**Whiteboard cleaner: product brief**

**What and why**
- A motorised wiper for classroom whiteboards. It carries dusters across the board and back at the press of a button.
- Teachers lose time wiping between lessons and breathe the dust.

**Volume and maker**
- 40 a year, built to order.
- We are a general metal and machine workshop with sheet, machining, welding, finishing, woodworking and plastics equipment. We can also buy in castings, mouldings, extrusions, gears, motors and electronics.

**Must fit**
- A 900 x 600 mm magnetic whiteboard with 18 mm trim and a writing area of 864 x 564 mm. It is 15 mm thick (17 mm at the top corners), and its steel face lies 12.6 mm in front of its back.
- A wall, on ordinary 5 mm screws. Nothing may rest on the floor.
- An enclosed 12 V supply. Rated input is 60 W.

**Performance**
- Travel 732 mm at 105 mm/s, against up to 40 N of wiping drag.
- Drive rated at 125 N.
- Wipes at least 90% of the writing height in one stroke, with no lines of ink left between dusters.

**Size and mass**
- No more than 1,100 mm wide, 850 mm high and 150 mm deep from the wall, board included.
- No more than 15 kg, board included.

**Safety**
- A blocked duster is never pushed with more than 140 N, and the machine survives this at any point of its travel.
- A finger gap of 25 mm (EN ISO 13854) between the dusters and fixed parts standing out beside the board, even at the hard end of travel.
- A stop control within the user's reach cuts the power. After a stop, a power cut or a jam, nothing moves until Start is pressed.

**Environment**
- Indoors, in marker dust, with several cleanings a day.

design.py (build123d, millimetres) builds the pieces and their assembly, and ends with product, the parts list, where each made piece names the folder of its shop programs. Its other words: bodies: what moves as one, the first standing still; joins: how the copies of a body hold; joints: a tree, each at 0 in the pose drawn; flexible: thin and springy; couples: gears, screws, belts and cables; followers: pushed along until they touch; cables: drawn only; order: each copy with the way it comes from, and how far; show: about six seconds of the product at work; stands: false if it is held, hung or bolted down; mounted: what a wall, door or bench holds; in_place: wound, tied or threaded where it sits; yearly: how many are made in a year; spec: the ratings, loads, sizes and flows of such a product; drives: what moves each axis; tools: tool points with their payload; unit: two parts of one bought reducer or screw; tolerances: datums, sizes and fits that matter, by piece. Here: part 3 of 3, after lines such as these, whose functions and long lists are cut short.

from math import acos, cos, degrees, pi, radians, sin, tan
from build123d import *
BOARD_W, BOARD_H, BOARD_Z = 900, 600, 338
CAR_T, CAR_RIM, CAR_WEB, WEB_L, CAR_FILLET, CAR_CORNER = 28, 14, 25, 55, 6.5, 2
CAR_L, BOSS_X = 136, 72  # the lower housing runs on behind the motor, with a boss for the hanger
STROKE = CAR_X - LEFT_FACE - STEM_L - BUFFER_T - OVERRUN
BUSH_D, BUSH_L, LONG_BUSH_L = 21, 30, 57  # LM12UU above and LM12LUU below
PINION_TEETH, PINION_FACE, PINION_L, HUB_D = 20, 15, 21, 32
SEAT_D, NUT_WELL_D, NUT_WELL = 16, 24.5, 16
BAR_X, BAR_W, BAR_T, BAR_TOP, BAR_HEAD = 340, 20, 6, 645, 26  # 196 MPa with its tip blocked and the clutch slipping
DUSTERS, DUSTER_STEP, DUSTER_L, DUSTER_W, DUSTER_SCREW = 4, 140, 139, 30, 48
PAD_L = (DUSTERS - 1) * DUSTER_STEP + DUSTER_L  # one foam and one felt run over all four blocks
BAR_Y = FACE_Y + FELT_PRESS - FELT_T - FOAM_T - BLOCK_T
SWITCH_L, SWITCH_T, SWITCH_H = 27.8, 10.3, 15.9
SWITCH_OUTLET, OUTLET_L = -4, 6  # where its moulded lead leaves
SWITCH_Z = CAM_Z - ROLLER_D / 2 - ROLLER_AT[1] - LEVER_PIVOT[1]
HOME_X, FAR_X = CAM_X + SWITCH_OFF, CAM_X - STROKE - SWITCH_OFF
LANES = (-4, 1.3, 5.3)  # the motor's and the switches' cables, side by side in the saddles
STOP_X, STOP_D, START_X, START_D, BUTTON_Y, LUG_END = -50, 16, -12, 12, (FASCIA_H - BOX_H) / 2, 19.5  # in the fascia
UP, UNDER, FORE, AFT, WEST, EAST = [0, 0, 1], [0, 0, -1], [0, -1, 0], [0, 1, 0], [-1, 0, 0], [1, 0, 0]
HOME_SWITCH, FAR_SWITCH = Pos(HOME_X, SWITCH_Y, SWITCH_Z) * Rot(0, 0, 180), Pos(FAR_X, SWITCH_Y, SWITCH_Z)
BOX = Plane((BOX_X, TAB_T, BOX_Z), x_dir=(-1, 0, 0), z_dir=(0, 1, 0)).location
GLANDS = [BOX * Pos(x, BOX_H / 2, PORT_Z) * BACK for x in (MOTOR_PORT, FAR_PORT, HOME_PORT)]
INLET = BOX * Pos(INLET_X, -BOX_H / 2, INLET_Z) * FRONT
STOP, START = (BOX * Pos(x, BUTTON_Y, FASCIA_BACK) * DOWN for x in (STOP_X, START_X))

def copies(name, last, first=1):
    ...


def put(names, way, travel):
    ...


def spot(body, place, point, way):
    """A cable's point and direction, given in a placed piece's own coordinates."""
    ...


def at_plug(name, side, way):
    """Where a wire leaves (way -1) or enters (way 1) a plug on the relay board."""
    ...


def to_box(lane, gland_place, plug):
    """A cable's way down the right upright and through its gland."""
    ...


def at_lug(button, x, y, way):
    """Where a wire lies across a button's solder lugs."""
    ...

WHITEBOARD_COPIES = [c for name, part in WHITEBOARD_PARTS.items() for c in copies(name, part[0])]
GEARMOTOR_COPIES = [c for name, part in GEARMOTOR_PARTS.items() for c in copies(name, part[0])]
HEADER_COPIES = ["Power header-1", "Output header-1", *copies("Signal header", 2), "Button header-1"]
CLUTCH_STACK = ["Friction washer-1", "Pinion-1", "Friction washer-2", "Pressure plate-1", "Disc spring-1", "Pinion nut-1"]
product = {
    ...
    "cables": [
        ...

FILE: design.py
        {"d": 3.5, "finish": "grey plastic", "through": [
            spot("frame", HOME_SWITCH, (SWITCH_OUTLET, 0, -SWITCH_H / 2 - OUTLET_L), UNDER), ["frame", [HOME_X + 12, 18, SWITCH_Z - 50], [0.4, -0.1, -0.9]],
            *to_box(LANES[2], GLANDS[2], "home")]},
        {"d": 2.4, "finish": "red plastic", "through": [
            spot("frame", INLET, (-3.6, 0, -17), UNDER), spot("frame", BOX, (START_X, BUTTON_Y + 16, 28), WEST), at_lug(STOP, 4, 0, AFT)]},
        {"d": 2.4, "finish": "red plastic", "through": [
            at_lug(STOP, -4, 0, FORE), spot("frame", BOX, (START_X, BUTTON_Y + 24, 22), EAST), at_plug("supply", -1, 1)]},
        {"d": 2.4, "finish": "black plastic", "through": [spot("frame", INLET, (3.6, 0, -17), UNDER), at_plug("supply", 1, 1)]},
        *[{"d": 1.4, "finish": "blue plastic", "through": [at_lug(START, x, y, FORE), at_plug("start", side, 1)]}
          for x, y, side in ((-2, -1.5, -1), (-2, 1.5, 0), (2, 0, 1))],
    ],
    "order": [
        {"put": ["Top beam-1"]}, put(copies("Upright", 2), UNDER, 30), put(copies("Foot", 2), UNDER, 30), put("Foot-3", EAST, 30),
        put(["Left post-1", "Right post-1", "End post-1"], UP, 30), put(copies("Fixing tab", 9), FORE, 30),
        put(copies("Side bracket", 2), FORE, 30), put("Post heel-1", EAST, 30),
        # The welded frame is now reamed, tapped and painted.
        {"group": "rack", "steps": [{"put": ["Rack-1"]}, put("Dowel-1", AFT, 15)]}, put("@rack", FORE, 30), put(copies("Rack screw, thread lock", 6), AFT, 40),
        {"group": "whiteboard", "steps": [{"put": WHITEBOARD_COPIES}, put(copies("Trim bolt", 2), FORE, 30), put(copies("Trim nut", 2), AFT, 15)]},
        # The board slides up from below, inside the side brackets, and is then pushed back on the tabs.
        {"put": ["@whiteboard"], "path": [[0, -4, 0], [0, 0, -660]]}, put(copies("Trim screw", 7), FORE, 30),
        *[step for k in (1, 2) for step in (
            {"group": f"switch {k}", "steps": [{"put": [f"Switch plate-{k}"]}, put([f"End switch-{k}", f"Switch lever-{k}"], AFT, 20),
                                               put(copies("Switch screw, thread lock", 2 * k, 2 * k - 1), AFT, 25)]},
            put(f"@switch {k}", AFT, 30))], put(copies("Plate screw", 4), AFT, 20),
        {"group": "carriage", "steps": [
            {"put": ["Carriage block-1"]}, put(["Ball bushing-1", "Long ball bushing-1"], WEST, 140), put("Bushing spacer-1", WEST, 85),
            put("Long ball bushing-2", WEST, 65), put(copies("Circlip", 2), WEST, 30), put("Lead mast-1", UP, 15),
            put("Dowel-2", FORE, 15), put("Motor bracket-1", FORE, 40), put(copies("Carriage screw, thread lock", 2), FORE, 20),
            put(GEARMOTOR_COPIES, UP, 90), put(copies("Washer", 3), UNDER, 45), put(copies("Mounting bolt, thread lock", 3), UNDER, 55),
            # The nut, run up against the hub's end, holds it on the cone while hub and shaft are drilled and reamed together; a vee backs the hub as the pin goes in.
            put("Clutch hub-1", UNDER, 35), put("Hub pin-1", WEST, 30),
            *[put(c, UNDER, 35) for c in CLUTCH_STACK], put("Lead tie-1", UP, 15)]},
        put("@carriage", FORE, 70), put(copies("Rod collar", 2), FORE, 30), put("Buffer ring-1", AFT, 35),
        put(["Guide rod-1", "Long guide rod-1"], EAST, 960),
        put(copies("Rod set screw, thread lock", 4), AFT, 15), put(copies("Collar set screw, thread lock", 2), AFT, 15),
        {"put": ["Buffer stem-1"], "path": [[30, 0, 0], [0, -40, 0]]}, {"put": ["Buffer-1"], "path": [[15, 0, 0], [0, -40, 0]]},  # both studs with thread lock
        # The motor is pushed into mesh on a paper strip, and its bolts get their last turn from below.
        # The pinion's nut is turned in until a spring balance pulls the carriage along at 130 N; the disc spring is never pressed flat.
        {"group": "cam", "steps": [
            {"put": ["Switch cam-1"]}, put("Keeper shoe-1", FORE, 15), put(copies("Shoe screw", 2), AFT, 15),
            put("Lead socket-1", AFT, 15), {"put": ["Socket tie-1"], "in_place": "tied"}]},
        put("@cam", AFT, 30), put(copies("Carriage screw, thread lock", 4, 3), AFT, 20),
        {"group": "duster", "steps": [  # bar and hanger are welded, milled and painted before the dusters go on
            {"put": ["Duster bar-1"]}, put("Hanger-1", AFT, 20), put(copies("Duster block", DUSTERS), AFT, 20), put(copies("Duster screw", 2 * DUSTERS), FORE, 25),
            put("Duster foam-1", AFT, 20), put(copies("Duster magnet", 2 * DUSTERS), AFT, 20), put("Duster felt-1", AFT, 20)]},
        # The bar is set plumb on its screws; then the pins' holes are reamed through hanger and boss together.
        put("@duster", FORE, 100), put(copies("Hanger screw, thread lock", 2), FORE, 70), put(copies("Hanger pin", 2), FORE, 70),
        put(copies("Cable saddle", 5), UNDER, 20), put(copies("Saddle screw", 5), UNDER, 20),
        put(copies("Cable saddle", 8, 6), WEST, 20), put(copies("Saddle screw", 8, 6), WEST, 20),
        put("Cable clamp-2", WEST, 20), put("Saddle screw-9", WEST, 20),
        {"group": "controls", "steps": [
            {"put": ["Control box-1"]}, put(copies("Insert", 8), AFT, 40), put(copies("Gland", 3), UP, 15), put(copies("Gland nut", 3), UNDER, 10),
            put("Power inlet-1", UNDER, 25), put(copies("Inlet screw", 2), UNDER, 15), put(copies("Inlet nut", 2), UP, 10),
            put(["Stop switch-1", "Start button-1"], FORE, 35), put(["Stop nut-1", "Button nut-1"], AFT, 25),
            {"group": "circuit", "steps": [{"put": ["Relay board-1"]}, put(HEADER_COPIES, AFT, 15)]},
            put("@circuit", AFT, 40), put(copies("Short screw", 4), AFT, 40),
            # Each cable goes through its gland before its contacts are pushed into the plug.
            put(["Power plug-1", "Button plug-1"], UNDER, 14), put(["Output plug-1", *copies("Signal plug", 2)], UP, 13)]},
        put("@controls", AFT, 60), put(copies("Box screw", 2), AFT, 45),
        put("Lead plug-1", UNDER, 12), put("Cable clamp-1", AFT, 15), put("Clamp screw, thread lock-1", AFT, 15),
        put("Box lid-1", AFT, 20), put(copies("Short screw", 8, 5), AFT, 15),
    ],
    "show": [{"move": {"travel": -STROKE}, "seconds": 3.5, "steady": True}, {"move": {"travel": 0}, "seconds": 3.5, "steady": True}],
    "tolerances": {"Carriage block": {"general": "ISO 2768-mK", "datums": [[WEB_L, -CAR_T / 2, 0], [CAR_L / 2, 0, -BUSH_D / 2]],
                                      "features": [{"at": [CAR_L / 2, 0, -BUSH_D / 2], "size": "H7", "ra": 1.6}]},
                   "Pinion": {"general": "ISO 2768-mK", "datums": [[0, 10, PINION_L], [-SEAT_D / 2, 0, NUT_WELL + 2]],
                              "features": [{"at": [-SEAT_D / 2, 0, NUT_WELL + 2], "size": "H7", "ra": 1.6}]},
                   "together": [["Carriage block", "Hanger"]]},
    "stands": False, "mounted": copies("Upright", 2),  # it hangs by its keyholes on four wall screws
    "spec": {"grams": 10400, "volts": 12, "watts": 60, "size": [965, 136, 764],
             "work": [{"drive": "travel", "by": "motor", "out": "travel", "travel": STROKE, "newtons": 40, "rated": 125}],
             "loads": [{"on": "Duster bar-1", "newtons": 40, "way": EAST, "at": [BAR_X, BAR_Y, BOARD_Z]},
                       {"on": "Duster bar-1", "newtons": 140, "way": EAST, "at": [BAR_X, BAR_Y, BOARD_Z - PAD_L / 2]}]},  # wiping, and blocked at the lowest duster
}
